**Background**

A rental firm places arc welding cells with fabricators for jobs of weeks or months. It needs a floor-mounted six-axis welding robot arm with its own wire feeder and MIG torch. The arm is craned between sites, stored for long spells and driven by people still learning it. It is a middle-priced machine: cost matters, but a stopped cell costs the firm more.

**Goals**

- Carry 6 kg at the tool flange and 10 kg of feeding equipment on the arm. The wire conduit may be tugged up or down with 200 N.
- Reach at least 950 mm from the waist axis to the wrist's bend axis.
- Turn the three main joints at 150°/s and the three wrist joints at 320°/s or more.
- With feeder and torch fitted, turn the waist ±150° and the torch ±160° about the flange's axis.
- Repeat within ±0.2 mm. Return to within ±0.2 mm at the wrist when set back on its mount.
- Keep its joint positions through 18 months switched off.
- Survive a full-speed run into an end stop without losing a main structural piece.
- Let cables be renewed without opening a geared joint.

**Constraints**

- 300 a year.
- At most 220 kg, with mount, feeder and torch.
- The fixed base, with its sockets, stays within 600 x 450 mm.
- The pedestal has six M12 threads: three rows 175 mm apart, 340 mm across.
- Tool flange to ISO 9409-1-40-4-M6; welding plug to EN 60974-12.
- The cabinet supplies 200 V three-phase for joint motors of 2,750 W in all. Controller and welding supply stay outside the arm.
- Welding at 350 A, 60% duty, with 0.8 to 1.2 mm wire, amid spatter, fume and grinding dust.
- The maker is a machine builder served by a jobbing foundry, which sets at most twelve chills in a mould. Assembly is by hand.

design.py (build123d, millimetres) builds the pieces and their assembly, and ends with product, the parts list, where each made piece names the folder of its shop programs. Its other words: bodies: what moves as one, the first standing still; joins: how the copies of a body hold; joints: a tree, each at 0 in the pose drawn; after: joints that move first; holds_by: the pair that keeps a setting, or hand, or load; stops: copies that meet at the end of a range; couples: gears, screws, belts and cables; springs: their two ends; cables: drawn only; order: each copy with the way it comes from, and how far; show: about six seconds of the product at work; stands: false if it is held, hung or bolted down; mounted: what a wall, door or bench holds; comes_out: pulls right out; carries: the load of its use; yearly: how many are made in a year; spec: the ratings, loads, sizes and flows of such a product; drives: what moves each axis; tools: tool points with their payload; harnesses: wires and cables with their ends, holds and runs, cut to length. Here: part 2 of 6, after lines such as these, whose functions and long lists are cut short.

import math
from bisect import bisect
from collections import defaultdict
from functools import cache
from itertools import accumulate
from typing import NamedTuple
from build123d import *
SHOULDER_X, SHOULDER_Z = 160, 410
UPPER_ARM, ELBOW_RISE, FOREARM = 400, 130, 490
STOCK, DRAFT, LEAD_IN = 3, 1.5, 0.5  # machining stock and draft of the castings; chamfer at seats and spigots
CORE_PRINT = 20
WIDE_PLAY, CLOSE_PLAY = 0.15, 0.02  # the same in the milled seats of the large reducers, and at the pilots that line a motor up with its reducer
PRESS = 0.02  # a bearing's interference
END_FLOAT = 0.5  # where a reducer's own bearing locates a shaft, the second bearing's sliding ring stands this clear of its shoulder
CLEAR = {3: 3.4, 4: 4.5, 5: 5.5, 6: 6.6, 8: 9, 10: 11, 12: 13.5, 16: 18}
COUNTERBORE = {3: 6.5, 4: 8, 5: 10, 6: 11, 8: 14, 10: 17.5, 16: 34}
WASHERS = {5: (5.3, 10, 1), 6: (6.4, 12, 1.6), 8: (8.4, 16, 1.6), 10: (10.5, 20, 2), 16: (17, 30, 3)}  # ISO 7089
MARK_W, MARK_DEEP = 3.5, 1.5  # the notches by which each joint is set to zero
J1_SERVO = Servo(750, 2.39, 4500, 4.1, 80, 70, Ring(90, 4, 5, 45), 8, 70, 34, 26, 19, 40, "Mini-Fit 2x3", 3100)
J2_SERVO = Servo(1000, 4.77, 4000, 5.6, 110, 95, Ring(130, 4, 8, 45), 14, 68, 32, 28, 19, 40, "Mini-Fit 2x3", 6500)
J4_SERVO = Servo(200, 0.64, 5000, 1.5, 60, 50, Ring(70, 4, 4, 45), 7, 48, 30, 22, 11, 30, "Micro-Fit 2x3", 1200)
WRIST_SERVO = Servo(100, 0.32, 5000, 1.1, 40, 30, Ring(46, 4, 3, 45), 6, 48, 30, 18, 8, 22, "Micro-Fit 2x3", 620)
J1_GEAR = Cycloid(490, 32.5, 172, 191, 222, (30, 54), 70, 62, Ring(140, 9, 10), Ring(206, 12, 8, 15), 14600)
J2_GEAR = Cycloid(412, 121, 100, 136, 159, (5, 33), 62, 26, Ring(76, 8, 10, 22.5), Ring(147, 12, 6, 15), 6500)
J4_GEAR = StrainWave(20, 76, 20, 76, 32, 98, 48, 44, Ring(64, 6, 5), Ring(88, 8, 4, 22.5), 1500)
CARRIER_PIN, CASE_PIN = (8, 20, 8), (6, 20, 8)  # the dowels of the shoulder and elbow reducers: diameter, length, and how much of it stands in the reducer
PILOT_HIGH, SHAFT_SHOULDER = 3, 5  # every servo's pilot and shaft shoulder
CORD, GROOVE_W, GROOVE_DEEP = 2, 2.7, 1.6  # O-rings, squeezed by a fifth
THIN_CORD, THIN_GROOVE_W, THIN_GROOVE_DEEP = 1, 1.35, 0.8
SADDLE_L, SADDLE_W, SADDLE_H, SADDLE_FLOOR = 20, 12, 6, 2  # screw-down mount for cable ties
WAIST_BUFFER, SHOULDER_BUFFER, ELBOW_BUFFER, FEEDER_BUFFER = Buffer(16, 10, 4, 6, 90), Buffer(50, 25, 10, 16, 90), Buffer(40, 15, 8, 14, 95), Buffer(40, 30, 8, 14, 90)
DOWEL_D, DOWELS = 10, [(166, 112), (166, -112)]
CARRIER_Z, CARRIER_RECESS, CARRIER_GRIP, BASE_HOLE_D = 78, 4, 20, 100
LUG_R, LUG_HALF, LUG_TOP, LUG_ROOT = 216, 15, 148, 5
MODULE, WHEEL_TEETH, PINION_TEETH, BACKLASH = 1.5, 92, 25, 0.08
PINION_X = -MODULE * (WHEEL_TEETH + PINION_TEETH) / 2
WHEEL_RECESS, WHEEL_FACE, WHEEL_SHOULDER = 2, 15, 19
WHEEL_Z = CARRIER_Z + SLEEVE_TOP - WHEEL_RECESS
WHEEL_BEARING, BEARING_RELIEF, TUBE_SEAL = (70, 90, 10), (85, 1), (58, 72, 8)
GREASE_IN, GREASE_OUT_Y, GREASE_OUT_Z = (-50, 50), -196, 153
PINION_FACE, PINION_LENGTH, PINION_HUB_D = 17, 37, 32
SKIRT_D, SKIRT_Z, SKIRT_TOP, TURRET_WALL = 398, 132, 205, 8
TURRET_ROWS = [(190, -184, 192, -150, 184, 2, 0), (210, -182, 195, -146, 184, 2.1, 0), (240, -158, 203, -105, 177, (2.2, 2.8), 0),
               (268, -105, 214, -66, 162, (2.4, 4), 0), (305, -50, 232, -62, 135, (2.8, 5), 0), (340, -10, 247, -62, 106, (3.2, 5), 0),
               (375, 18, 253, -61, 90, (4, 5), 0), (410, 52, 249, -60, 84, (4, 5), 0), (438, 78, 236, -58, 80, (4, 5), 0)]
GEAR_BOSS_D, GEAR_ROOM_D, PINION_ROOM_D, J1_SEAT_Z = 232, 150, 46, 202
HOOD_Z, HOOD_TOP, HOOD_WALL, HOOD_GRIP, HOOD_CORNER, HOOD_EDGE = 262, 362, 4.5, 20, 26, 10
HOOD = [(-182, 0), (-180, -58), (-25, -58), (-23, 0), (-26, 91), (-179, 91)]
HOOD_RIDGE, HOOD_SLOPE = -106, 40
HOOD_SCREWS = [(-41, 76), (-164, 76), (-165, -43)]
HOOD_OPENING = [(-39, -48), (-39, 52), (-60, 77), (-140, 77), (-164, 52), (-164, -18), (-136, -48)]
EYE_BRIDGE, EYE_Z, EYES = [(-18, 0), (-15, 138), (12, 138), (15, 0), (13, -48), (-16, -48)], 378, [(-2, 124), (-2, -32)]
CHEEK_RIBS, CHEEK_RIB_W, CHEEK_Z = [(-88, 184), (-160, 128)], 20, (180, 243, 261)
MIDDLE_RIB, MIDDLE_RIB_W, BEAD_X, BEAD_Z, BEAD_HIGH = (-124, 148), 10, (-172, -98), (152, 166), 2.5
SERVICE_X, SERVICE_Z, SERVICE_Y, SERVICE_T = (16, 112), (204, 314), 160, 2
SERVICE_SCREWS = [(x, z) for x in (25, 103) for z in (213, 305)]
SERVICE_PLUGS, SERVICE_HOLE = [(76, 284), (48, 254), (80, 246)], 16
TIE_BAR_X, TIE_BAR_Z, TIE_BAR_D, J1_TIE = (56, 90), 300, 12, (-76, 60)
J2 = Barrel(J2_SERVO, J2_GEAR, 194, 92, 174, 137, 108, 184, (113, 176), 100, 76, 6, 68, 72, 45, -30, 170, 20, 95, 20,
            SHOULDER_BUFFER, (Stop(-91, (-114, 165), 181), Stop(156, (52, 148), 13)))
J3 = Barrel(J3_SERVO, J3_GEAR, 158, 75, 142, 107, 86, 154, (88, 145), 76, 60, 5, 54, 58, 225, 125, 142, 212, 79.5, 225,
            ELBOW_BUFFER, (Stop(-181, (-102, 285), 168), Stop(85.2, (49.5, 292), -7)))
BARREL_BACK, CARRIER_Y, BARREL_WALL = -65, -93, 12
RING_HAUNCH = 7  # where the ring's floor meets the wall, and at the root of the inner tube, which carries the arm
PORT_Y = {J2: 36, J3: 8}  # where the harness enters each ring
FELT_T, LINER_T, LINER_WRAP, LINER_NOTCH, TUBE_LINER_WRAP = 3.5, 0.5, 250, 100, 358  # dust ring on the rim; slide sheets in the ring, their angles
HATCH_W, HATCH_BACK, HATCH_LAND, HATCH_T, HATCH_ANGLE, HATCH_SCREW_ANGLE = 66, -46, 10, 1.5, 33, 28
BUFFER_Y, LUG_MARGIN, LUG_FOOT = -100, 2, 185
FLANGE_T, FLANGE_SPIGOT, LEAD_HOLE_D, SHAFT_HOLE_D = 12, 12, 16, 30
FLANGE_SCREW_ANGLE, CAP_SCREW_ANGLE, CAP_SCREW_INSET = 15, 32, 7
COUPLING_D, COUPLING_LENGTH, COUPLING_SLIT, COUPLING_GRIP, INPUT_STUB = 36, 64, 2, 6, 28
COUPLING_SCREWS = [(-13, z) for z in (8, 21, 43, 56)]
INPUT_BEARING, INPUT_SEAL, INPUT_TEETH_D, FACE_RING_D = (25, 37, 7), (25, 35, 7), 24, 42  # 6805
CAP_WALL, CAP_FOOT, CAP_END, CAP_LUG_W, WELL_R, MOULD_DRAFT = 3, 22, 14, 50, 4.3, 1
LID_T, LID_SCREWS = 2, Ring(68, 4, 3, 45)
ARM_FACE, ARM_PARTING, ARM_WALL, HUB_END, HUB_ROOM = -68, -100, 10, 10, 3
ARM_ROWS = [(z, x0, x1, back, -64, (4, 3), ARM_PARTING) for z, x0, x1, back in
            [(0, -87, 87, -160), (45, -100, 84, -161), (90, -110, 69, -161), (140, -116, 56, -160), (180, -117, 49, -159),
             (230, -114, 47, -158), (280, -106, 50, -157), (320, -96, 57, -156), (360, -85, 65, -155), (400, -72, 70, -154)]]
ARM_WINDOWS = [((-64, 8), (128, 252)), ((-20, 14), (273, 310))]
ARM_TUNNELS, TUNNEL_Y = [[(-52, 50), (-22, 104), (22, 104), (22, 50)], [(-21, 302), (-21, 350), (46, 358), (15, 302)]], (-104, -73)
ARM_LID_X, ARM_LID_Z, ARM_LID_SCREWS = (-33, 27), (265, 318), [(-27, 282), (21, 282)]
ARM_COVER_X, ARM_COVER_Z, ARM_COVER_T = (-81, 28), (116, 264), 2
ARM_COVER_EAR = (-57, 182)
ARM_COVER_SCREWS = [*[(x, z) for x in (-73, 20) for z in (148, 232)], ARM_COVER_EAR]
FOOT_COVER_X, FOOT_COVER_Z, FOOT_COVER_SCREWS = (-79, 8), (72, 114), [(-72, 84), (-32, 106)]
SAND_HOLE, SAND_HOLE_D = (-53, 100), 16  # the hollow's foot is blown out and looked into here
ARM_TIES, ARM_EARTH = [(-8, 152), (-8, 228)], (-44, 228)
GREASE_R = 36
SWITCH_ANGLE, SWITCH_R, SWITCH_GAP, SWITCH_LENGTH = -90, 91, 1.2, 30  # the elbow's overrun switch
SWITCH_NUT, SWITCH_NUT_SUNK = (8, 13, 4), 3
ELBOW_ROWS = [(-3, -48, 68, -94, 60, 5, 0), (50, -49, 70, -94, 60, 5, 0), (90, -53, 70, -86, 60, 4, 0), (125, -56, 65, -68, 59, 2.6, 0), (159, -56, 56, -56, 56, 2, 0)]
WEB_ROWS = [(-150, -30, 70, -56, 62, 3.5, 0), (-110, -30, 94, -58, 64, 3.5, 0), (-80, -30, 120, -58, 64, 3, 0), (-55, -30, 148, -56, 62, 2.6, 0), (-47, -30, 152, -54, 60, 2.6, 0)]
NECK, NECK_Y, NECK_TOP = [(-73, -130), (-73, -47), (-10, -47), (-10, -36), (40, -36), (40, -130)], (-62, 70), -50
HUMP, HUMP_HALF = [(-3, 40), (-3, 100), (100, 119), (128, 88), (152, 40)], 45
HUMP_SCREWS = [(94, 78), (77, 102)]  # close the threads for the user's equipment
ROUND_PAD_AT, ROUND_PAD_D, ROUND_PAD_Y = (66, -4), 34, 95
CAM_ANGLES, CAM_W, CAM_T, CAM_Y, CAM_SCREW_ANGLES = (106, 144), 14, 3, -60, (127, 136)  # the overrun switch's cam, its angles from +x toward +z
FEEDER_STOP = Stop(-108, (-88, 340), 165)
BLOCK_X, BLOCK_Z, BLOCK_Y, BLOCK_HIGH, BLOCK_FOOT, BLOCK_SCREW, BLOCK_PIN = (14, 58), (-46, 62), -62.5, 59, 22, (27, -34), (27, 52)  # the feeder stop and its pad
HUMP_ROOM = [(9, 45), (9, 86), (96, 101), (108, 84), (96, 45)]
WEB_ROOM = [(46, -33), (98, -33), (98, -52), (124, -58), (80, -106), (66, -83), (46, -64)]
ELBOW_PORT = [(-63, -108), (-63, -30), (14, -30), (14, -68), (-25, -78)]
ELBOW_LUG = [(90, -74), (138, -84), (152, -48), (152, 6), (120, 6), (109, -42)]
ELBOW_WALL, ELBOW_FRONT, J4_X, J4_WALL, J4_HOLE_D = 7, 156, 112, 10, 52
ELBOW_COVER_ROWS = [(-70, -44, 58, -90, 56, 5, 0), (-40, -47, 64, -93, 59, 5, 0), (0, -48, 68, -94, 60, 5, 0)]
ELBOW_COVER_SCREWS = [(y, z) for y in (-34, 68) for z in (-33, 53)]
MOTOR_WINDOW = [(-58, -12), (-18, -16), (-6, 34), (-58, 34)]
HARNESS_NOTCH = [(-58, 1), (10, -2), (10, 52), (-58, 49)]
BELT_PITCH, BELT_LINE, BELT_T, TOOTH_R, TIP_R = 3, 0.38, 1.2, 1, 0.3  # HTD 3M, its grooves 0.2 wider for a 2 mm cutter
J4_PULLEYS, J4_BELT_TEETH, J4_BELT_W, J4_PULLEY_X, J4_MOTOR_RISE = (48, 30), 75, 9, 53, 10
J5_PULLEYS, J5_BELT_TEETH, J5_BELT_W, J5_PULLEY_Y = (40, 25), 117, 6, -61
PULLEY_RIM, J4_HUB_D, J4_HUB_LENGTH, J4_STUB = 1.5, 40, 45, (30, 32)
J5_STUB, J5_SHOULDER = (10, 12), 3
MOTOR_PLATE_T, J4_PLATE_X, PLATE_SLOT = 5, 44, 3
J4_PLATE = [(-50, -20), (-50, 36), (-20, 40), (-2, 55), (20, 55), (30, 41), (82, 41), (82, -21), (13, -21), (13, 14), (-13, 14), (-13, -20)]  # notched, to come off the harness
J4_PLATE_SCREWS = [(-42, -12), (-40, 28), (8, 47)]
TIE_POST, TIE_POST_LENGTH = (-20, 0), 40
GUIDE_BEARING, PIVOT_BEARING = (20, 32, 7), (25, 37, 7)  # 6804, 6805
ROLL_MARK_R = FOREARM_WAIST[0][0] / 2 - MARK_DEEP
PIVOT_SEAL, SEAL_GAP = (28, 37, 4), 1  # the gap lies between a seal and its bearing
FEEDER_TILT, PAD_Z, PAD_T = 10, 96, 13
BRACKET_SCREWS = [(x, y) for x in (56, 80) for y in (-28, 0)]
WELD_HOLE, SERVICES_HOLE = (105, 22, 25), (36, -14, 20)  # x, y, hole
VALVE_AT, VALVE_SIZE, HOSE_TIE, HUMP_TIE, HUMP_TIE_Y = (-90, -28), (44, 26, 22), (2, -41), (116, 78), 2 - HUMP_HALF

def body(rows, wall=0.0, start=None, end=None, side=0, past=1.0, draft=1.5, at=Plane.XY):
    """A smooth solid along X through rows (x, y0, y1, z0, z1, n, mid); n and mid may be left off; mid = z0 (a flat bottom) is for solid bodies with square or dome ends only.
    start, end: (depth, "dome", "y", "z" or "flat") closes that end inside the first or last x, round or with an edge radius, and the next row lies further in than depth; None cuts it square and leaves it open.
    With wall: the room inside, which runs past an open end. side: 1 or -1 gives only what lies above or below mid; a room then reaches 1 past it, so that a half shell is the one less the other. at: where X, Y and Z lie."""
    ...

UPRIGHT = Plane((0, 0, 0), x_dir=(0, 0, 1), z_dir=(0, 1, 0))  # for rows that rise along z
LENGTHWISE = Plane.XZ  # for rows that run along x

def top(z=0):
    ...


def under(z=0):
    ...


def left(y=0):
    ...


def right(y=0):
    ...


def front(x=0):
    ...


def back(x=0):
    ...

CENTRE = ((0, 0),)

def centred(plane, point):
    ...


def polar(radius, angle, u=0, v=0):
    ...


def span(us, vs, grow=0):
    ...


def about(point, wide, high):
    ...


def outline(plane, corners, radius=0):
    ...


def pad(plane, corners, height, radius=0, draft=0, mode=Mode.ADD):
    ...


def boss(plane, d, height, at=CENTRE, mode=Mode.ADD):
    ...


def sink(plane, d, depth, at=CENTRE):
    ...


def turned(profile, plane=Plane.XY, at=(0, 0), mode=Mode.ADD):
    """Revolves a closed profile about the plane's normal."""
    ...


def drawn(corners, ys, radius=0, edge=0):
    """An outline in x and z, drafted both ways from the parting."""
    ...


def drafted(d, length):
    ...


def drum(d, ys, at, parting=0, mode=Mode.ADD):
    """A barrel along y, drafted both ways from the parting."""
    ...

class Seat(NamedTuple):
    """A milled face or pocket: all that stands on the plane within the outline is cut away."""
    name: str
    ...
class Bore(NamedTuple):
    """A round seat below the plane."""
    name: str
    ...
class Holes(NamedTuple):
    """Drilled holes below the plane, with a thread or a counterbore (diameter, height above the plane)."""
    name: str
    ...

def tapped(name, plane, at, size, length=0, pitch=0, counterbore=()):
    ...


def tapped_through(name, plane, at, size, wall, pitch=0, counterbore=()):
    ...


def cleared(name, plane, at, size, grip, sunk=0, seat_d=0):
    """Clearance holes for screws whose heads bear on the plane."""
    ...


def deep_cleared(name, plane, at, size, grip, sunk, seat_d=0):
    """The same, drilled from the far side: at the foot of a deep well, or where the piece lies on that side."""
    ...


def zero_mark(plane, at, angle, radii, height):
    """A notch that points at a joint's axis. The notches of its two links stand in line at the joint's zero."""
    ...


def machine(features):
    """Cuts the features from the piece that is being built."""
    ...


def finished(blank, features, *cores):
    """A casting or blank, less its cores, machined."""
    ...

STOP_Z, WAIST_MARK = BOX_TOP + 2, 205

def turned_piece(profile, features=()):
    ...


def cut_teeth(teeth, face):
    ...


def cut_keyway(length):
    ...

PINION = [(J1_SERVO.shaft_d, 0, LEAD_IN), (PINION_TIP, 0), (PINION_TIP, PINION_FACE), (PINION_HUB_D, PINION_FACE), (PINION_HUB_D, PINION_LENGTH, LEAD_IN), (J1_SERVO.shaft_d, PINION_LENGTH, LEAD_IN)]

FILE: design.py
def make_pinion():
    with BuildPart() as pinion:
        turned(PINION)
        cut_teeth(PINION_TEETH, PINION_FACE)
        cut_keyway(PINION_LENGTH)
    return pinion.part


# ================================================================ what shoulder and elbow share
def flange_screws(j, u=0, v=0):
    return [polar(j.screw_r, side + s * FLANGE_SCREW_ANGLE, u, v) for side in range(0, 360, 90) for s in (-1, 1)]


def cap_screws(j):
    return [polar(j.cap_d / 2 - CAP_SCREW_INSET, side + s * CAP_SCREW_ANGLE) for side in (90, 270) for s in (-1, 1)]


def clock(radius, angle, at=(0, 0)):
    """A place in x and z, its angle counted from upright toward the front."""
    return polar(radius, 90 - angle, *at)


TUBE_END = CARRIER_Y - PILOT_HIGH
INPUT_BEARING_Y = CARRIER_Y + INPUT_BEARING[2] + 0.1
INPUT_SEAL_Y = INPUT_BEARING_Y + SEAL_GAP + INPUT_SEAL[2]


def ring_floor(j):
    return j.face - BARREL_WALL - 2


def outward(at, angle, radius=0):
    """A plane that faces away from a barrel's axis; its x runs along that axis."""
    (x, z), (u, v) = clock(radius, angle, at), clock(1, angle)
    return Plane((x, 0, z), (0, 1, 0), (u, 0, v))


def standing(plane, wide, heights):
    """The corners, in x and z, of a rectangle that stands on such a plane."""
    return [(p.X, p.Z) for p in (plane.from_local_coords((0, *corner)) for corner in span((-wide / 2, wide / 2), heights))]


def hatch_ys(j, grow=0):
    return HATCH_BACK - grow, ring_floor(j) - 30 + grow


def hatch_screws(j, at):
    return [(outward(at, j.hatch + side * HATCH_SCREW_ANGLE, j.hatch_r), [(y, 0) for y in hatch_ys(j, HATCH_LAND / 2 - 1)]) for side in (-1, 1)]


def stop_flat(stop):
    (x, z), (u, v) = stop.flat, polar(1, stop.faces)
    return Plane((x, BUFFER_Y, z), (0, 1, 0), (u, 0, v))


def buffer_seat(j, stop, buffer):
    """In the frame of the turret or the elbow housing: it faces its flat squarely at the stop's angle."""
    swung = Pos(SHOULDER_X, 0, SHOULDER_Z) * Rot(0, stop.angle, 0) if j is J2 else Pos(0, 0, -ELBOW_RISE) * Rot(0, -stop.angle, 0) * Pos(0, 0, -UPPER_ARM)
    return Plane(swung * stop_flat(stop).offset(buffer.high).location * Rot(180, 0, 0))


def buffer_seats(j):
    return [buffer_seat(j, stop, j.buffer) for stop in j.stops]


def carrier_pin(g, u=0, v=0):
    return [(u + g.carrier_screws.pcd / 2 + 2, v)]


def case_pin(g, u=0, v=0):
    return [(u + g.case_screws.pcd / 2, v)]


def pin_hole(plane, at, pin):
    d, length, proud = pin
    return Holes("dowel hole", plane, at, d, length - proud + 2, reamed=True)


def washer_seat(size):
    return WASHERS[size][1] + 1


def lug_width(j):
    return j.buffer.d + 2 * LUG_MARGIN


def stop_lug(j, corners):
    pad(right(), corners, lug_width(j) / 2 - BUFFER_Y, 5, 1.1)


def barrel_skin(j, at):
    drum(j.d, (BARREL_BACK - STOCK, j.face + STOCK), at)
    boss(right(), j.ring[0] + 10, -TUBE_END + 2 * STOCK, [at])
    add(hatch_print(j, at))


def hatch_print(j, at):
    wide = 2 * j.hatch_r * math.sin(math.radians(HATCH_ANGLE)) + 8
    return drawn(standing(outward(at, j.hatch), wide, (j.hatch_r * 0.7, j.hatch_r + CORE_PRINT)), hatch_ys(j, HATCH_LAND + 2))


def barrel_core(j, at):
    """The ring for the harness, its hand hole with the lid's seat, and the bore of the inner tube, with their prints."""
    floor, end, wall = ring_floor(j), TUBE_END - STOCK, CARRIER_Y + CARRIER_GRIP + 2
    turned([(0, end - 25), (drafted(j.ring[1], 60), end - 25), (j.ring[1], BARREL_BACK), (j.ring[1], floor, RING_HAUNCH), (j.ring[0], floor, RING_HAUNCH), (j.ring[0], end), (0, end)], left(), at)
    turned([(0, end - 1), (SHAFT_HOLE_D, end - 1), (SHAFT_HOLE_D, wall), (j.bore - 2, wall), (j.bore - 2, floor + 2), (j.bore - 4, floor + 3), (j.bore - 4, j.face),
            (drafted(j.bore - 4, 30), j.face + 30), (0, j.face + 30)], left(), at)
    with BuildPart(mode=Mode.PRIVATE) as hatch:
        add(hatch_print(j, at))
        boss(left(BARREL_BACK), 2 * j.hatch_r, j.face - BARREL_BACK, [at], Mode.SUBTRACT)
        pad(outward(at, j.hatch, j.ring[1] / 2 - 12), span(hatch_ys(j), (-HATCH_W / 2, HATCH_W / 2)), 25, 15)
    add(hatch.part)


def barrel_cuts(j, at, lead_angle):
    """The seats of the carrier and of the input gear's bearing are bored in one set-up."""
    tie, screws = [clock(j.loop_r, j.fixed_tie, at)], j.gear.carrier_screws
    return [
        Bore("motor face", left(j.face + STOCK), j.d + 2, STOCK, at),
        Bore("flange seat", left(j.face), j.bore, FLANGE_SPIGOT + 1, at, fit=True),
        tapped_through("flange screws", left(j.face), flange_screws(j, *at), j.screw, BARREL_WALL + 2),
        tapped_through("tie mount screw", left(j.face), tie, 4, BARREL_WALL + 2),
        Holes("lead hole", left(j.face), [clock(j.lead_r, lead_angle, at)], LEAD_HOLE_D, j.face - ring_floor(j) + RING_HAUNCH),
        *deep_cleared("carrier screws", left(CARRIER_Y + CARRIER_GRIP), screws.at(*at), screws.size, CARRIER_GRIP, 3, washer_seat(screws.size) if j is J3 else 0),
        Bore("tube end", right(TUBE_END - STOCK), j.ring[0] + 4, STOCK, at),
        Bore("rim", right(BARREL_BACK - STOCK), j.d + 2, STOCK, at, island=j.d - 38),
        zero_mark(right(BARREL_BACK + 3), at, 90 - j.mark, (j.d / 2 - 2 - MARK_DEEP, j.d / 2 + 4), 3),
        *[Seat("buffer seat", right(BUFFER_Y + lug_width(j) / 2), standing(seat, lug_width(j) + 20, (0, j.buffer.high + 4)), lug_width(j), 8.5) for seat in buffer_seats(j)],
        Bore("carrier seat", right(TUBE_END), j.gear.carrier_d, PILOT_HIGH, at, fit=True),
        Bore("O-ring seat", right(CARRIER_Y), FACE_RING_D, GROOVE_DEEP, at),
        Bore("input bearing seat", right(CARRIER_Y + GROOVE_DEEP), INPUT_BEARING[1] - PRESS, INPUT_BEARING_Y - CARRIER_Y - GROOVE_DEEP, at, fit=True),
        Bore("input seal seat", right(INPUT_BEARING_Y), INPUT_SEAL[1], INPUT_SEAL_Y - INPUT_BEARING_Y, at, fit=True),
        pin_hole(right(CARRIER_Y), carrier_pin(j.gear, *at), CARRIER_PIN),
        Holes("tie mount seat", right(j.face - BARREL_WALL), tie, 3, 0, counterbore=(23.5, 9)),
    ]


def barrel_jig_cuts(j, at):
    return [*[tapped("buffer", seat, CENTRE, j.buffer.stud, j.buffer.stud_length + 3) for seat in buffer_seats(j)],
            *[tapped_through("lid screws", plane, places, 4, j.hatch_r - j.ring[1] / 2) for plane, places in hatch_screws(j, at)]]


def rolled(radius, thickness, ys, start, angle):
    """A sheet rolled round the y axis, from the start backward through the angle."""
    u, v = clock(1, start)
    with BuildSketch(Plane((0, 0, 0), (u, 0, v), (-v, 0, u))) as section_:
        Polygon(*span((radius, radius + thickness), ys), align=None)
    revolve(section_.sketch, Axis((0, 0, 0), (0, -1, 0)), angle)


def make_hatch_lid(j):
    """Closes the hand hole through which the harness's loop is formed and tied."""
    with BuildPart() as lid:
        rolled(j.hatch_r, HATCH_T, hatch_ys(j, HATCH_LAND), j.hatch + HATCH_ANGLE, 2 * HATCH_ANGLE)
        for plane, places in hatch_screws(j, (0, 0)):
            sink(plane.offset(HATCH_T), CLEAR[4], 2 * HATCH_T, places)
    return lid.part


def wall_liner_ys(j):
    """Its two edges, and between them the edge of the notch at the harness's port."""
    return BARREL_BACK + 1, PORT_Y[j] - 2, ring_floor(j) - 9


def make_wall_liner(j):
    """Keeps the rolling harness off the casting's skin."""
    (y0, notch, y1), start, radius = wall_liner_ys(j), j.hatch - HATCH_ANGLE, j.ring[1] / 2 - LINER_T
    with BuildPart() as liner:
        rolled(radius, LINER_T, (y0, notch), start, LINER_WRAP)
        rolled(radius, LINER_T, (notch, y1), start, LINER_WRAP - LINER_NOTCH)
    return liner.part


def tube_liner_ys(j):
    return TUBE_END + 1, ring_floor(j) - 9


def make_tube_liner(j):
    """The same on the inner tube; its seam lies under the hand hole."""
    with BuildPart() as liner:
        rolled(j.ring[0] / 2, LINER_T, tube_liner_ys(j), j.hatch, TUBE_LINER_WRAP)
    return liner.part


def make_dust_ring(j):
    """Greased felt between the barrel's faced rim and the upper arm, drawn at its free thickness."""
    with BuildPart() as ring:
        boss(top(), j.d - 6, FELT_T)
        sink(top(FELT_T), j.hub_room + 1, FELT_T)
    return ring.part


def flange_profile(j):
    spigot, pilot_z = j.bore - CLOSE_PLAY, FLANGE_T - PILOT_HIGH - 1
    return [(COUPLING_D + 6, -FLANGE_SPIGOT, LEAD_IN), (spigot, -FLANGE_SPIGOT, 1), (spigot, 0),
            (j.cap_d, 0, LEAD_IN), (j.cap_d, FLANGE_T, LEAD_IN), (j.servo.pilot, FLANGE_T, LEAD_IN), (j.servo.pilot, pilot_z), (COUPLING_D + 6, pilot_z)]


def flange_cuts(j):
    face = top(FLANGE_T)
    return [cleared("barrel screws", face, flange_screws(j), j.screw, FLANGE_T), tapped_through("motor screws", face, j.servo.screws.at(), j.servo.screws.size, FLANGE_T),
            tapped_through("cap screws", face, cap_screws(j), 4, FLANGE_T), Holes("lead hole", face, [(j.lead_r, 0)], LEAD_HOLE_D, FLANGE_T + 1)]


def make_shoulder_flange():
    return turned_piece(flange_profile(J2), flange_cuts(J2))


def make_elbow_flange():
    return turned_piece(flange_profile(J3), flange_cuts(J3))


COUPLING = [(J2_SERVO.shaft_d, 0, 1), (COUPLING_D, 0, 1.5), (COUPLING_D, COUPLING_LENGTH, LEAD_IN), (J2_SERVO.shaft_d, COUPLING_LENGTH, LEAD_IN)]
COUPLING_CUTS = [Holes("clamp screws", left(COUPLING_GRIP), COUPLING_SCREWS, CLEAR[4], COUPLING_GRIP, counterbore=(COUNTERBORE[4], COUPLING_D / 2 - COUPLING_GRIP)),
                 tapped("clamp threads", left(COUPLING_GRIP), COUPLING_SCREWS, 4, COUPLING_GRIP + 15)]


def make_input_coupling():
    """A slit sleeve, keyed and clamped on both shafts. The input gear's other end runs in a bearing beside the reducer."""
    with BuildPart() as coupling:
        turned(COUPLING)
        cut_keyway(COUPLING_LENGTH)
        machine(COUPLING_CUTS)
        pad(top(), span((-COUPLING_D / 2, 0), (-COUPLING_SLIT / 2, COUPLING_SLIT / 2)), COUPLING_LENGTH, mode=Mode.SUBTRACT)
    return coupling.part


def cap_shoulder(j):
    return j.servo.stator + j.servo.brake + j.servo.encoder


def disc(d):
    with BuildSketch(mode=Mode.PRIVATE) as sketch:
        Circle(d / 2)
    return sketch.sketch


@cache
def cap_form(j, lug, wall=0):
    """Round foot, square waist and round end, or the room inside them; the lug lies on the y axis."""
    shoulder, half = cap_shoulder(j), j.cap_square / 2
    tiers = [(disc(j.cap_d - 2 * wall), CAP_FOOT, 2.5), (outline(top(), span((-half, half), (-half, half), -wall), 0.75 * half - wall), shoulder, 8),
             (disc(j.cap_end_d + 4 - 2 * wall), shoulder + CAP_END, 5 if lug else 1)]
    if lug:
        tiers.append((outline(top(), span((-CAP_LUG_W / 2, CAP_LUG_W / 2), (0, half + 6), -wall), 11 - wall), shoulder + CAP_END - 1, 5))
    with BuildPart(mode=Mode.PRIVATE) as form:
        for sketch, high, edge in tiers:
            with BuildPart() as tier:
                extrude(sketch, high - wall, taper=MOULD_DRAFT)
                fillet(tier.edges().group_by(Axis.Z)[-1], max(edge - wall, 1))
        for u, v in cap_screws(j):
            pad(Plane((u, v, CAP_WALL - wall), (u, v, 0), (0, 0, 1)), span((0, 20), (0, 0), WELL_R + wall), CAP_FOOT + 6, WELL_R + wall - 0.5, -MOULD_DRAFT, Mode.SUBTRACT)
    return form.part


def make_shoulder_cap():
    return finished(cap_form(J2, True), [cleared("screws", top(CAP_WALL), cap_screws(J2), 4, CAP_WALL)], cap_form(J2, True, CAP_WALL))


def make_elbow_cap():
    end = cap_shoulder(J3) + CAP_END
    with BuildPart() as cap:
        add(finished(cap_form(J3, False), [cleared("screws", top(CAP_WALL), cap_screws(J3), 4, CAP_WALL)], cap_form(J3, False, CAP_WALL)))
        for at in LID_SCREWS.at():
            turned([(0, -9), (6, -9), (6.4, -1), (0, -1)], top(end), at)
        turned([(0, -CAP_WALL), (LID_SCREWS.pcd - 14, -CAP_WALL), (LID_SCREWS.pcd - 13.5, 0), (0, 0)], top(end), mode=Mode.SUBTRACT)
        sink(top(end), 2.3, 9, LID_SCREWS.at())
    return cap.part


def make_encoder_lid():
    with BuildPart() as lid:
        boss(top(), J3.cap_end_d - 2, LID_T)
        sink(top(LID_T), CLEAR[3], LID_T, LID_SCREWS.at())
    return lid.part


# ================================================================ turret
SHOULDER = (SHOULDER_X, SHOULDER_Z)


def draft_between(low, high):
    """Gives the level faces of what is being built their draft along y."""
    for z, keep in ((low, Keep.TOP), (high, Keep.BOTTOM)):
        for angle in (-1.1, 1.1):
            split(bisect_by=Plane(Pos(0, 0, z) * Rot(angle, 0, 0)), keep=keep)


@cache
def turret_skin():
    (x1, y1), (x2, y2), half = *CHEEK_RIBS, CHEEK_RIB_W / 2
    with BuildPart() as skin:
        boss(top(), SKIRT_D, HOOD_Z)
        draft_between(SKIRT_Z - 5.5, SKIRT_TOP)
        fillet(skin.edges().filter_by(GeomType.ELLIPSE).sort_by(Axis.Z)[-2:], 3)
        add(body(TURRET_ROWS, at=UPRIGHT))
        barrel_skin(J2, SHOULDER)
        turned([(0, 0), (J2.d + 2, 0), (J2.d + 30, 50), (0, 50)], left(J2.face + STOCK), SHOULDER, Mode.SUBTRACT)
        pad(top(SKIRT_TOP - 10), HOOD, HOOD_Z + 2 * STOCK + 10 - SKIRT_TOP, HOOD_CORNER)
        with BuildPart():
            pad(top(SKIRT_TOP), EYE_BRIDGE, EYE_Z, 12)
            draft_between(0, EYE_Z + 5)
        for (x, y), side in (*((rib, half) for rib in CHEEK_RIBS), (MIDDLE_RIB, MIDDLE_RIB_W / 2)):
            pad(top(CHEEK_Z[0]), [(x - side - 2, 70), (x - side, y), (x + side, y), (x + side + 2, 70)], CHEEK_Z[1] + 8 - CHEEK_Z[0], side - 1)
        with BuildPart():
            boss(top(), SKIRT_D + 2 * BEAD_HIGH, HOOD_Z)
            pad(top(), [(BEAD_X[0] - 4, 0), (BEAD_X[0] + 4, SKIRT_D / 2), (BEAD_X[1], SKIRT_D / 2), (BEAD_X[1] + 8, 0)], HOOD_Z, mode=Mode.INTERSECT)
            draft_between(*BEAD_Z)
        with BuildPart():
            pad(top(), [(x1 + half + 5, 60), (x1 + half + 2, y1 + 2), (x1 - half - 2, y1 + 2), (x2 - half - 3, y2 + 2), (x2 - half - 5, 60)], EYE_Z, 9)
            draft_between(*CHEEK_Z[1:])
        pad(left(90), span(SERVICE_X, SERVICE_Z, 5), SERVICE_Y + STOCK - 90, 12, DRAFT)
        with BuildPart():
            add(drawn(span((SKIRT_D / 2 - 6, LUG_R), (SKIRT_Z - STOCK, LUG_TOP)), (-2 * LUG_HALF, 2 * LUG_HALF)))
            for side in (-1, 1):
                pad(top(), span((SKIRT_D / 2 - 2.5, LUG_R + 10), (side * LUG_HALF, side * 3 * LUG_HALF)), SKIRT_TOP, LUG_ROOT, mode=Mode.SUBTRACT)
        for seat in buffer_seats(J2):
            face = standing(seat, lug_width(J2) + 6, (STOCK + 2, 0))[:2]
            stop_lug(J2, [*face, *[(x - seat.z_dir.X * (z - LUG_FOOT), LUG_FOOT) for x, z in face[::-1]]])
    return skin.part

@cache
def turret_core():
    """One room from the skirt to the barrel, printed through the hood's seat and the service window."""
    floor = SKIRT_Z + TURRET_WALL + 1
    with BuildPart() as core:
        add(body(TURRET_ROWS[:-1], TURRET_WALL, at=UPRIGHT))
        turned([(0, floor), (SKIRT_D - 2 * TURRET_WALL, floor, 4), (SKIRT_D - 2 * TURRET_WALL, SKIRT_TOP - 10, 3), (0, SKIRT_TOP - 10)])
        turned([(0, 0), (GEAR_BOSS_D, 0), (GEAR_BOSS_D, SKIRT_Z + 29, 4), (GEAR_ROOM_D + 22, SKIRT_Z + 29, 4), (GEAR_ROOM_D + 22, GEAR_ROOM_TOP + 10, 4), (WHEEL_BEARING[1] + 24, GEAR_ROOM_TOP + 10, 3),
                (WHEEL_BEARING[1] + 24, SKIRT_TOP, 3), (0, SKIRT_TOP)], mode=Mode.SUBTRACT)
        turned([(0, -BARREL_WALL), (J2.d + 16, -BARREL_WALL), (J2.d + 48, 55), (0, 55)], left(J2.face), SHOULDER, Mode.SUBTRACT)
        pad(top(), span((PINION_X - 48, -40), (-48, 48)), SKIRT_TOP, 14, mode=Mode.SUBTRACT)
        boss(left(-100), J2.d - 2, 220, [SHOULDER], Mode.SUBTRACT)
        for seat in buffer_seats(J2):
            pad(right(BUFFER_Y + lug_width(J2) / 2 + TURRET_WALL), standing(seat, lug_width(J2) + 36, (-24, J2.buffer.high + 12)), 60, 8, mode=Mode.SUBTRACT)
        boss(top(EYE_Z - 42), 26, 42, EYES, Mode.SUBTRACT)
        boss(top(), TIE_BAR_D + 4, TIE_BAR_Z + 8, [(TIE_BAR_X[1], 0)], Mode.SUBTRACT)
        boss(front(TIE_BAR_X[0]), TIE_BAR_D, TIE_BAR_X[1] - TIE_BAR_X[0], [(0, TIE_BAR_Z)], Mode.SUBTRACT)
        pad(top(), span((J1_TIE[0], GREASE_IN[0]), (40, J1_TIE[1]), 13), SKIRT_TOP, 12, mode=Mode.SUBTRACT)
        pad(top(), span((-11, 11), (-SKIRT_D / 2, -100)), GREASE_OUT_Z + 11, mode=Mode.SUBTRACT)
        pad(top(HOOD_Z - 12), span((-200, -10), (-75, 105)), 100, mode=Mode.SUBTRACT)
        boss(top(HOOD_Z - 22), 16, 12, HOOD_SCREWS, Mode.SUBTRACT)
        pad(left(SERVICE_Y - 16), span(SERVICE_X, SERVICE_Z, 11), 50, mode=Mode.SUBTRACT)
        pad(left(70), span(SERVICE_X, SERVICE_Z, -13), 140, 10, DRAFT)
        pad(top(SKIRT_TOP), HOOD_OPENING, HOOD_Z + 10 - SKIRT_TOP, 8)
        add(drawn(span((-200, -19), (HOOD_Z + 2, HOOD_Z + 80)), (-74, 95)))
        pad(left(PORT_Y[J2]), [clock(r, a, SHOULDER) for r, a in ((80, 190), (80, 160), (80, 122), (97, 140), (112, 165), (108, 190))], ring_floor(J2) - PORT_Y[J2])
        barrel_core(J2, SHOULDER)
    return core.part


@cache
def gear_room_core():
    d, room = J1_GEAR.body_d - 2 * STOCK, GEAR_ROOM_D - 2 * STOCK
    with BuildPart() as core:
        turned([(0, SKIRT_Z - 50), (d, SKIRT_Z - 35), (d, SKIRT_Z + 17), (room, SKIRT_Z + 17), (room, WHEEL_Z + 15), (J1_GEAR.bore + 2, WHEEL_Z + 15), (J1_GEAR.bore + 2, SKIRT_TOP), (0, SKIRT_TOP)])
    return core.part


GEAR_ROOM_TOP = WHEEL_Z + WHEEL_SHOULDER - 1
BEARING_SEAT_TOP = WHEEL_Z + WHEEL_SHOULDER + WHEEL_BEARING[2] + END_FLOAT
TUBE_SEAL_Z, PORT_THREAD = BEARING_SEAT_TOP + BEARING_RELIEF[1], (10, 1, 11)
TURRET_CUTS = [
    Seat("reducer face", under(SKIRT_Z), span((-SKIRT_D / 2, LUG_R), (-SKIRT_D / 2, SKIRT_D / 2), 2), 2 * STOCK),
    Bore("reducer seat", under(SKIRT_Z), J1_GEAR.body_d, 20, fit=True),
    Bore("gear room", under(SKIRT_Z + 20), GEAR_ROOM_D, GEAR_ROOM_TOP - SKIRT_Z - 20),
    Bore("bearing seat", under(GEAR_ROOM_TOP), WHEEL_BEARING[1], BEARING_SEAT_TOP - GEAR_ROOM_TOP, fit=True),
    Bore("inner ring relief", under(BEARING_SEAT_TOP), *BEARING_RELIEF),
    Bore("seal seat", under(TUBE_SEAL_Z), TUBE_SEAL[1], TUBE_SEAL[2], fit=True),
    tapped("reducer screws", under(SKIRT_Z), J1_GEAR.case_screws.at(), 8, 19),
    Seat("eye bridge", top(EYE_Z), span((-24, 22), (-56, 146)), 6, 11),
    Seat("hood seat", top(HOOD_Z), span((-196, -22), (-70, 93)), 6, 11),
    tapped("hood screws", top(HOOD_Z), HOOD_SCREWS, 5),
    Seat("motor seat", top(J1_SEAT_Z), span((PINION_X - 42, PINION_X + 42), (-42, 42)), radius=11),
    Bore("motor pilot", top(J1_SEAT_Z), J1_SERVO.pilot, PILOT_HIGH + 1, (PINION_X, 0), fit=True),
    Bore("O-ring seat", top(J1_SEAT_Z), J1_SERVO.pilot + 2 * THIN_GROOVE_W, THIN_GROOVE_DEEP, (PINION_X, 0)),
    Bore("pinion room", top(J1_SEAT_Z - PILOT_HIGH - 1), PINION_ROOM_D, 48, (PINION_X, 0)),
    tapped("motor screws", top(J1_SEAT_Z), J1_SERVO.screws.at(PINION_X), 5),
    tapped("tie mount", top(J1_SEAT_Z), [J1_TIE], 4, counterbore=(28, STOCK + 1)),
    Holes("grease inlet", top(J1_SEAT_Z), [GREASE_IN], 9, J1_SEAT_Z - GEAR_ROOM_TOP + 1, PORT_THREAD, (16, STOCK + 1)),
    Holes("grease outlet", right(GREASE_OUT_Y), [(0, GREASE_OUT_Z)], 9, 4 - GREASE_OUT_Y - J1_GEAR.body_d / 2, PORT_THREAD, (16, STOCK + 1)),
    tapped("lifting eyes", top(EYE_Z), EYES, 12, 24),
    Seat("service plate seat", left(SERVICE_Y), span(SERVICE_X, SERVICE_Z, 1), 42, 8.5),
    tapped("service plate screws", left(SERVICE_Y), SERVICE_SCREWS, 5, 10),
    *barrel_cuts(J2, SHOULDER, 180),
    zero_mark(under(SKIRT_Z + 6), (0, 0), WAIST_MARK, (SKIRT_D / 2 - MARK_DEEP, SKIRT_D / 2 + 4), 6),
]


def make_turret():
    return finished(turret_skin(), TURRET_CUTS + barrel_jig_cuts(J2, SHOULDER), turret_core(), gear_room_core())


@cache
def hood_form(wall=0):
    """The hood's outside, or its core."""
    slope = Plane(Pos(HOOD_RIDGE, 0, HOOD_TOP) * Rot(0, -HOOD_SLOPE, 0))
    corners = [(x - math.copysign(wall, x - HOOD_RIDGE), y and y - math.copysign(wall, y)) for x, y in HOOD]
    with BuildPart() as form:
        pad(top(HOOD_Z - STOCK), corners, HOOD_TOP - wall - HOOD_Z + STOCK, HOOD_CORNER - wall, DRAFT)
        split(bisect_by=slope.offset(-wall), keep=Keep.BOTTOM)
        fillet(form.edges().group_by(Axis.Z)[-1].sort_by(Axis.X)[0], HOOD_CORNER - wall)
        roof = form.faces().filter_by(lambda f: f.normal_at().Z > 0.5).edges()
        fillet([e for e in roof if roof.count(e) == 1], HOOD_EDGE - wall)
        if wall:
            pad(under(HOOD_Z - STOCK), corners, CORE_PRINT, HOOD_CORNER - wall, 2 * DRAFT)
            for x, y in HOOD_SCREWS:
                turned([(0, -30), (33, -30), (30, -STOCK), (35, 110), (0, 110)], top(HOOD_Z), (x + math.copysign(5, x - HOOD_RIDGE), y + math.copysign(5, y)), Mode.SUBTRACT)
    return form.part


HOOD_CUTS = [Seat("rim", under(HOOD_Z), span((HOOD[0][0], HOOD[3][0]), (HOOD[1][1], HOOD[4][1]), 4)), *deep_cleared("screws", top(HOOD_Z + HOOD_GRIP), HOOD_SCREWS, 5, HOOD_GRIP, 82)]


def make_turret_hood():
    return finished(hood_form(), HOOD_CUTS, hood_form(HOOD_WALL))


def make_service_plate():
    with BuildPart() as plate:
        pad(top(), span(SERVICE_X, SERVICE_Z), SERVICE_T, 8)
        sink(top(SERVICE_T), CLEAR[5], SERVICE_T, SERVICE_SCREWS)
        sink(top(SERVICE_T), SERVICE_HOLE + 0.4, SERVICE_T, SERVICE_PLUGS)
    return plate.part


# ================================================================ upper arm
HUBS = ((J2, (0, 0)), (J3, (0, UPPER_ARM)))
TIE_Y = CARRIER_Y - J2_GEAR.flange[0]
ARM_TIE_Y = TIE_Y - 5  # holds the harness away from the barrels' rims


def hub_back(j):
    return CARRIER_Y - j.gear.length - HUB_ROOM - HUB_END


def hub_heads(j):
    return hub_back(j) + j.gear.case_screws.size + 1


def arm_stops(j):
    return (*j.stops, FEEDER_STOP) if j is J3 else j.stops


def grease_ports(at):
    return [(at[0], at[1] + s * GREASE_R) for s in (-1, 1)]


@cache
def arm_skin():
    with BuildPart() as skin:
        for j, at in HUBS:
            drum(j.hub_d, (hub_back(j) - STOCK, ARM_FACE + STOCK), at, ARM_PARTING)
        fillet(skin.edges().filter_by(GeomType.CIRCLE).sort_by(Axis.Y)[:2], 8)
        add(body(ARM_ROWS, at=UPRIGHT))
    return skin.part


@cache
def arm_core():
    """The hollow between the hubs and the two reducer rooms, printed through the inner face."""
    with BuildPart() as core:
        add(body([(*row[:4], ARM_FACE - 2, *row[5:]) for row in ARM_ROWS], ARM_WALL, at=UPRIGHT))
        for j, at in HUBS:
            boss(right(), j.hub_d + 2, 200, [at], Mode.SUBTRACT)
        for x, z in ARM_TIES:
            pad(right(TIE_Y - 12), about((0, z), 300, 8), 80, mode=Mode.SUBTRACT)
            pad(right(ARM_TIE_Y + 2), about((x, z), SADDLE_W, SADDLE_L), 80, 4, mode=Mode.SUBTRACT)  # a post no larger than its tie mount, so that the rib feeds it
        boss(right(TIE_Y + 2), 14, 80, [ARM_EARTH], Mode.SUBTRACT)
        for j, _ in HUBS:
            for stop in arm_stops(j):
                pad(right(), standing(stop_flat(stop), lug_width(j) + 24, (-ARM_WALL - 3, 10)), 200, 6, mode=Mode.SUBTRACT)
        for xs, zs in ARM_WINDOWS:
            pad(left(TIE_Y), span(xs, zs), 60, 6, 1)
        pad(right(ARM_FACE + STOCK), span((ARM_COVER_X[0], ARM_COVER_EAR[0]), ARM_COVER_EAR[1:] * 2, 7), 26, 6, mode=Mode.SUBTRACT)
        for corners in ARM_TUNNELS:
            pad(left(TUNNEL_Y[0]), corners, TUNNEL_Y[1] - TUNNEL_Y[0])
        for j, at in HUBS:
            room, seat, floor = j.hub_room - 2 * STOCK, j.gear.body_d - 2 * STOCK, hub_back(j) + HUB_END + STOCK
            step = CARRIER_Y - j.gear.flange[1] + STOCK
            turned([(0, floor), (seat, floor), (seat, step), (room, step), (room, ARM_FACE), (drafted(room, 30), TIE_Y + 60), (0, TIE_Y + 60)], left(), at)
    return core.part


def hub_cuts(j, at):
    step, screws = CARRIER_Y - j.gear.flange[1], j.gear.case_screws
    return [Bore("reducer room", left(ARM_FACE), j.hub_room, ARM_FACE - step, at),
            Bore("reducer seat", left(step), j.gear.body_d, step - hub_back(j) - HUB_END, at, fit=True),
            Bore("hub face", right(hub_back(j) - STOCK - 2), j.hub_d, STOCK + 2, at),
            cleared("reducer screws", right(hub_heads(j)), screws.at(*at), screws.size, step - hub_heads(j), screws.size + 1, washer_seat(screws.size)),
            pin_hole(left(step), case_pin(j.gear, *at), CASE_PIN),
            tapped_through("grease ports", right(hub_back(j)), grease_ports(at), 10, HUB_END, 1),
            zero_mark(left(ARM_FACE - MARK_DEEP), at, 90 - j.mark, (j.d / 2 - 2, j.d / 2 + 8), MARK_DEEP),
            *[Seat("stop flat", left(BUFFER_Y - 34), standing(stop_flat(stop), lug_width(j) + 16, (0, 20)), 64, 8.5) for stop in arm_stops(j)]]


SWITCH_AT, SWITCH_Y = polar(SWITCH_R, CAM_ANGLES[1] - SWITCH_ANGLE, 0, UPPER_ARM), CAM_Y - CAM_T - SWITCH_GAP
ARM_CUTS = [Seat("inner face", left(ARM_FACE), span((-120, 96), (-93, UPPER_ARM + 78)), STOCK + 2),
            tapped("cover screws", left(ARM_FACE), ARM_COVER_SCREWS + ARM_LID_SCREWS + FOOT_COVER_SCREWS, 4, 16),
            Holes("sand hole", left(ARM_FACE), [SAND_HOLE], SAND_HOLE_D, ARM_WALL + 6),
            tapped_through("overrun switch", left(ARM_FACE - SWITCH_NUT_SUNK), [SWITCH_AT], 8, 12, 1, (20, SWITCH_NUT_SUNK)),
            tapped("tie mounts", left(ARM_TIE_Y), ARM_TIES, 4, counterbore=(25, 3)),
            tapped("earth stud", left(TIE_Y), [ARM_EARTH], 5, 17, counterbore=(17, 3)),
            *hub_cuts(*HUBS[0]), *hub_cuts(*HUBS[1])]


def make_upper_arm():
    return finished(arm_skin(), ARM_CUTS, arm_core())


def make_harness_cover():
    with BuildPart() as cover:
        pad(top(), span(ARM_COVER_X, ARM_COVER_Z), ARM_COVER_T, 5)
        sink(top(ARM_COVER_T), CLEAR[4], ARM_COVER_T, ARM_COVER_SCREWS)
    return cover.part


def make_foot_cover():
    with BuildPart() as cover:
        pad(top(), span(FOOT_COVER_X, FOOT_COVER_Z), ARM_COVER_T, 5)
        sink(top(ARM_COVER_T), J2.d + 4, ARM_COVER_T)
        sink(top(ARM_COVER_T), CLEAR[4], ARM_COVER_T, FOOT_COVER_SCREWS)
    return cover.part


def make_arm_lid():
    with BuildPart() as lid:
        pad(top(), span(ARM_LID_X, ARM_LID_Z), ARM_COVER_T, 5)
        sink(top(ARM_COVER_T), CLEAR[4], ARM_COVER_T, ARM_LID_SCREWS)
    return lid.part


# ================================================================ elbow housing
ELBOW_AXIS = (0, -ELBOW_RISE)
FEEDER_PAD = Plane(Rot(0, -FEEDER_TILT, 0) * Pos(0, 0, PAD_Z))


def pitch_radius(teeth):
    return teeth * BELT_PITCH / (2 * math.pi)


def belt_centres(pulleys, belt_teeth):
    large, small = map(pitch_radius, pulleys)
    straight = (belt_teeth * BELT_PITCH - math.pi * (large + small)) / 4
    return straight + math.sqrt(straight ** 2 - (large - small) ** 2 / 2)


J4_CENTRES, J5_CENTRES = belt_centres(J4_PULLEYS, J4_BELT_TEETH), belt_centres(J5_PULLEYS, J5_BELT_TEETH)
J4_BELT_ANGLE = math.degrees(math.asin(J4_MOTOR_RISE / J4_CENTRES))
J4_MOTOR_AT, J5_MOTOR_AT = polar(J4_CENTRES, J4_BELT_ANGLE), (FOREARM - J5_CENTRES, 0)


@cache
def elbow_skin():
    with BuildPart() as skin:
        add(body(ELBOW_ROWS, at=LENGTHWISE))
        add(drawn(HUMP, (-HUMP_HALF, HUMP_HALF), 8, 5))
        add(drawn(NECK, NECK_Y))
        add(body([*WEB_ROWS, (-25, 10, 140, -46, 52, 2.6, 0)], at=UPRIGHT))
        barrel_skin(J3, ELBOW_AXIS)
        stop_lug(J3, ELBOW_LUG)
        pad(right(-30), span(BLOCK_X, BLOCK_Z, 2), STOCK - 30 - BLOCK_Y, 8, DRAFT)
        turned([(0, -10), (ROUND_PAD_D + 4, -10), (ROUND_PAD_D, 0), (0, 0)], left(ROUND_PAD_Y), ROUND_PAD_AT)
    return skin.part


@cache
def elbow_core():
    """The room of the roll drive, printed through the back and the nose."""
    wall_x, nose = J4_X - J4_WALL - 1, J4_X + J4_GEAR.flange
    seat, room = J4_GEAR.body_d - 2 * STOCK, J4_GEAR.output_d + 3 - 2 * STOCK
    with BuildPart() as core:
        add(body(ELBOW_ROWS, ELBOW_WALL, at=LENGTHWISE))
        pad(front(wall_x), about((0, 0), 300, 300), 100, mode=Mode.SUBTRACT)
        pad(left(ELBOW_WALL - HUMP_HALF), HUMP_ROOM, 2 * (HUMP_HALF - ELBOW_WALL), 4)
        pad(left(-34), WEB_ROOM, 72, 4)
        boss(front(-10), 22, 30, [(y + math.copysign(3, y), z + math.copysign(4, z)) for y, z in ELBOW_COVER_SCREWS], Mode.SUBTRACT)
        for (x, z), deep, way in ((BLOCK_SCREW, 30, -1), (BLOCK_PIN, 22, 1)):
            pad(left(BLOCK_Y), span((x - 14, x), (z, z + way * 10)[::way], 10), deep, 8, mode=Mode.SUBTRACT)
        for y, z in J4_PLATE_SCREWS:
            pad(front(J4_PLATE_X - 2), span((y - 20, y + 6), (z - 6, z + 6)) if y < 0 else span((y - 6, y + 6), (z - 6, z + 12)), 70, 5, mode=Mode.SUBTRACT)
        turned([(0, 90), (J4_HOLE_D - 6, 90), (J4_HOLE_D - 6, J4_X + STOCK), (seat, J4_X + STOCK), (seat, nose + STOCK), (room, nose + STOCK), (room, ELBOW_FRONT + 30), (0, ELBOW_FRONT + 40)], front())
        add(drawn(span((-85, -2), (NECK_TOP - 2.5, 72)), (-66, 98)))
        pad(left(PORT_Y[J3]), ELBOW_PORT, ring_floor(J3) - PORT_Y[J3], 4)
        barrel_core(J3, ELBOW_AXIS)
    return core.part


CAM_SCREWS = [polar(SWITCH_R, angle, *ELBOW_AXIS) for angle in CAM_SCREW_ANGLES]
BLOCK_DOWEL = (DOWEL_D, 24, 12)
ELBOW_CUTS = [
    *barrel_cuts(J3, ELBOW_AXIS, 0),
    Seat("cam seat", right(CAM_Y), standing(outward(ELBOW_AXIS, 90 - sum(CAM_ANGLES) / 2, J3.d / 2), 84, (0, 34)), STOCK, 6.5),
    tapped("cam screws", right(CAM_Y), CAM_SCREWS, 4),
    Seat("feeder stop seat", right(BLOCK_Y), span(BLOCK_X, BLOCK_Z, 4), radius=8.5),
    tapped("feeder stop screw", right(BLOCK_Y), [BLOCK_SCREW], 10, 21),
    Holes("feeder stop dowel", right(BLOCK_Y), [BLOCK_PIN], DOWEL_D + 0.1, BLOCK_DOWEL[2] + 1),
    tapped("hose tie", right(HUMP_TIE_Y), [HUMP_TIE], 4, 8, counterbore=(24, 3)),
    tapped("equipment threads", left(HUMP_HALF - 1), HUMP_SCREWS, 6, 12, counterbore=(12, 2)),
    Bore("nose", front(ELBOW_FRONT + STOCK), 124, STOCK),
    zero_mark(front(ELBOW_FRONT - 4), (0, 0), 90, (ROLL_MARK_R, ROLL_MARK_R + 8), 4),
    Bore("bearing room", front(ELBOW_FRONT), J4_GEAR.output_d + 3, ELBOW_FRONT - J4_X - J4_GEAR.flange),
    Bore("reducer seat", front(J4_X + J4_GEAR.flange), J4_GEAR.body_d, J4_GEAR.flange, fit=True),
    Bore("pulley hole", front(J4_X), J4_HOLE_D, J4_WALL + 2),
    Seat("cover face", back(), span((-76, 110), (NECK_TOP, 116)), 5, 11),
    tapped("cover screws", back(), ELBOW_COVER_SCREWS, 4, 11),
    tapped("motor plate screws", back(J4_PLATE_X), J4_PLATE_SCREWS, 5, 10),
    *[Seat("motor plate seat", back(J4_PLATE_X), corners, 3, 6.5) for corners in (span((-52, -28), (-24, 42)), span((-8, 24), (36, 60.5)))],
    *deep_cleared("reducer screws", back(J4_X - J4_WALL), J4_GEAR.case_screws.at(), 5, J4_WALL, 2),
    Seat("feeder pad", FEEDER_PAD, span((5, 130), (-HUMP_HALF, HUMP_HALF), 2), 3 * STOCK),
    tapped_through("bracket screws", FEEDER_PAD, BRACKET_SCREWS, 6, PAD_T),
    *[Holes("grommet hole", FEEDER_PAD, [(x, y)], d, PAD_T + 6) for x, y, d in (WELD_HOLE, SERVICES_HOLE)],
]


def make_elbow_housing():
    return finished(elbow_skin(), ELBOW_CUTS + barrel_jig_cuts(J3, ELBOW_AXIS), elbow_core())


CAM_CUTS = [Holes("screws", top(CAM_T), CAM_SCREWS, CLEAR[4], CAM_T + 1, countersink=9.4)]


def cam_blank():
    with BuildPart() as cam:
        with BuildSketch(Plane((*ELBOW_AXIS, 0), (*polar(1, CAM_ANGLES[0]), 0), (*polar(1, CAM_ANGLES[0] - 90), 0))):
            Polygon(*about((SWITCH_R, CAM_T / 2), CAM_W, CAM_T), align=None)
        revolve(axis=Axis((*ELBOW_AXIS, 0), (0, 0, 1)), revolution_arc=CAM_ANGLES[1] - CAM_ANGLES[0])
    return cam.part


def make_switch_cam():
    """Covers the overrun switch from 18 degrees before the feeder stop, the way that the brake needs at full speed, to 20 past it."""
    return finished(cam_blank(), CAM_CUTS)


BLOCK_FACE = buffer_seat(J3, FEEDER_STOP, FEEDER_BUFFER)
BLOCK_CUTS = [Seat("foot", right(BLOCK_Y - BLOCK_FOOT), standing(centred(BLOCK_FACE, (0, lug_width(J3) / 2 + 36)), 72, (-104, 22)), BLOCK_HIGH - BLOCK_FOOT, 10.5),
              cleared("screw", right(BLOCK_Y - BLOCK_FOOT), [BLOCK_SCREW], 10, BLOCK_FOOT),
              pin_hole(left(BLOCK_Y), [BLOCK_PIN], BLOCK_DOWEL)]
BLOCK_JIG_CUTS = [tapped("buffer", BLOCK_FACE, CENTRE, FEEDER_BUFFER.stud, FEEDER_BUFFER.stud_length + 3)]


def block_outline():
    (x0, x1), (z0, z1) = BLOCK_X, BLOCK_Z
    along_face = lambda t: tuple(BLOCK_FACE.from_local_coords((0, t, 0)))[::2]
    nook = along_face((x0 - BLOCK_FACE.origin.X) / BLOCK_FACE.y_dir.X)
    with BuildSketch(right(BLOCK_Y)) as sketch:
        Polygon(along_face(-FEEDER_BUFFER.d / 2 - 6), nook, (x0, z0), (x1, z0), (x1, z1), (x0, z1), align=None)
        fillet(sketch.vertices().sort_by_distance(nook)[1:], 4)
        fillet(sketch.vertices().sort_by_distance(nook)[0], 10.5)
    return sketch.sketch


def make_feeder_stop():
    """Goes on with the feeder and comes off with it. At full speed its buffer takes 30 J over 4 degrees with 10 kN, and the dowel lies in the line of that force."""
    with BuildPart() as block:
        extrude(block_outline(), BLOCK_HIGH, dir=(0, -1, 0))
        machine(BLOCK_CUTS + BLOCK_JIG_CUTS)
    return block.part


@cache
def elbow_cover_form(wall=0):
    with BuildPart(mode=Mode.PRIVATE) as form:
        add(body(ELBOW_COVER_ROWS, wall, start=(10, "flat"), past=0, at=LENGTHWISE))
        for y, z in ELBOW_COVER_SCREWS:
            pad(back(wall - CAP_WALL), span((y, y), sorted((z, z + math.copysign(20, z))), WELL_R + wall), 80, WELL_R + wall - 0.5, -MOULD_DRAFT, Mode.SUBTRACT)
    return form.part


def motor_window():
    with BuildPart(mode=Mode.PRIVATE) as window:
        pad(left(78), MOTOR_WINDOW, 70, 6, -2 * MOULD_DRAFT)
    return window.part


def harness_notch():
    with BuildPart(mode=Mode.PRIVATE) as notch:
        pad(under(-34), HARNESS_NOTCH, 20, 6)
    return notch.part


def make_elbow_cover():
    return finished(elbow_cover_form(), [cleared("screws", back(-CAP_WALL), ELBOW_COVER_SCREWS, 4, CAP_WALL)], elbow_cover_form(CAP_WALL), motor_window(), harness_notch())


# ================================================================ belt stages
def tip_d(teeth):
    return round(2 * (pitch_radius(teeth) - BELT_LINE), 2)


class Pulley(NamedTuple):
    teeth: int
    face: float
    profile: list
    set_screw: Holes


def plain_pulley(teeth, belt_w, bore, hub):
    """Teeth from z = 0, then a rim and a hub; without a hub the set screw goes in between the teeth."""
    face, tip = belt_w + 1, tip_d(teeth)
    end, hub_d = face + PULLEY_RIM + (hub or PULLEY_RIM), bore + 12 if hub else tip
    tail = [(tip + 4, face + PULLEY_RIM), (hub_d, face + PULLEY_RIM), (hub_d, end, 0.3)] if hub else [(tip + 4, end)]
    screw = tapped_through("set screw", front(hub_d / 2), [(0, end - hub / 2 if hub else face / 2)], 3, (hub_d - bore) / 2)
    return Pulley(teeth, face, [(bore, 0, 0.3), (tip, 0), (tip, face), (tip + 4, face), *tail, (bore, end, 0.3)], screw)


def roll_pulley():
    face, tip, bore, (_, seat, wide) = J4_BELT_W + 1, tip_d(J4_PULLEYS[0]), J4_STUB[0], GUIDE_BEARING
    profile = [(bore, wide), (seat - PRESS, wide), (seat - PRESS, 0, 0.3), (tip, 0), (tip, face), (tip + 4, face), (tip + 4, face + PULLEY_RIM), (J4_HUB_D, face + PULLEY_RIM),
               (J4_HUB_D, J4_HUB_LENGTH, LEAD_IN), (bore, J4_HUB_LENGTH, LEAD_IN)]
    return Pulley(J4_PULLEYS[0], face, profile, tapped_through("set screw", front(J4_HUB_D / 2), [(0, J4_HUB_LENGTH - 8)], 5, (J4_HUB_D - bore) / 2))


ROLL_PULLEY, ROLL_MOTOR_PULLEY = roll_pulley(), plain_pulley(J4_PULLEYS[1], J4_BELT_W, J4_SERVO.shaft_d, 6)
BEND_PULLEY, BEND_MOTOR_PULLEY = plain_pulley(J5_PULLEYS[0], J5_BELT_W, J5_STUB[0], 0), plain_pulley(J5_PULLEYS[1], J5_BELT_W, WRIST_SERVO.shaft_d, 5.5)


def groove_radius(teeth):
    """The centres of a groove and of the two rounded tips beside it lie on one line, this far from the axis."""
    return math.sqrt((tip_d(teeth) / 2 - TIP_R) ** 2 - (TOOTH_R + TIP_R) ** 2)


def pulley_outline(teeth):
    r, x, y, pitch = tip_d(teeth) / 2, groove_radius(teeth), TOOTH_R + TIP_R, 360 / teeth
    mouth = math.degrees(math.atan2(y, x))
    with BuildSketch(mode=Mode.PRIVATE) as sketch:
        with BuildLine():
            with BuildLine(mode=Mode.PRIVATE) as tooth:
                for side in (-1, 1):
                    ThreePointArc(polar(r, side * mouth), polar(TIP_R, -side * 45, x, side * y), (x, side * TOOTH_R))
                ThreePointArc((x, -TOOTH_R), (x - TOOTH_R, 0), (x, TOOTH_R))
                ThreePointArc(polar(r, mouth), polar(r, pitch / 2), polar(r, pitch - mouth))
            add([edge.rotate(Axis.Z, k * pitch) for k in range(teeth) for edge in tooth.edges()])
        make_face()
    return sketch.sketch


def toothed_pulley(p):
    with BuildPart() as pulley:
        turned(p.profile)
        with BuildSketch():
            Circle(tip_d(p.teeth))
            add(pulley_outline(p.teeth), mode=Mode.SUBTRACT)
        extrude(amount=p.face, mode=Mode.SUBTRACT)
        machine([p.set_screw])
    return pulley.part


def make_roll_pulley():
    return toothed_pulley(ROLL_PULLEY)


def make_roll_motor_pulley():
    return toothed_pulley(ROLL_MOTOR_PULLEY)


def make_bend_pulley():
    return toothed_pulley(BEND_PULLEY)


def make_bend_motor_pulley():
    return toothed_pulley(BEND_MOTOR_PULLEY)

def motor_plate_blank(corners, slots, size, angle, holes):
    """The slots let the plate slide to tension the belt."""
    with BuildPart() as plate:
        with BuildSketch():
            add(outline(top(), corners, 6))
            with Locations(*slots):
                SlotCenterToCenter(PLATE_SLOT - 1, CLEAR[size], rotation=angle, mode=Mode.SUBTRACT)
            for at, d in holes:
                with Locations(at):
                    Circle(d / 2, mode=Mode.SUBTRACT)
        extrude(amount=MOTOR_PLATE_T)
    return plate.part


def motor_plate_cuts(servo, at):
    return [Bore("motor pilot", under(), servo.pilot, MOTOR_PLATE_T + 0.5, at, fit=True), tapped_through("motor screws", under(), servo.screws.at(*at), servo.screws.size, MOTOR_PLATE_T)]


ROLL_PLATE_CUTS = [*motor_plate_cuts(J4_SERVO, J4_MOTOR_AT), tapped_through("tie post", under(), [TIE_POST], 4, MOTOR_PLATE_T)]
BEND_PLATE_CUTS = motor_plate_cuts(WRIST_SERVO, (0, 0))


def roll_plate_blank():
    return motor_plate_blank(J4_PLATE, J4_PLATE_SCREWS, 5, J4_BELT_ANGLE, [(J4_MOTOR_AT, J4_SERVO.pilot - 1)])
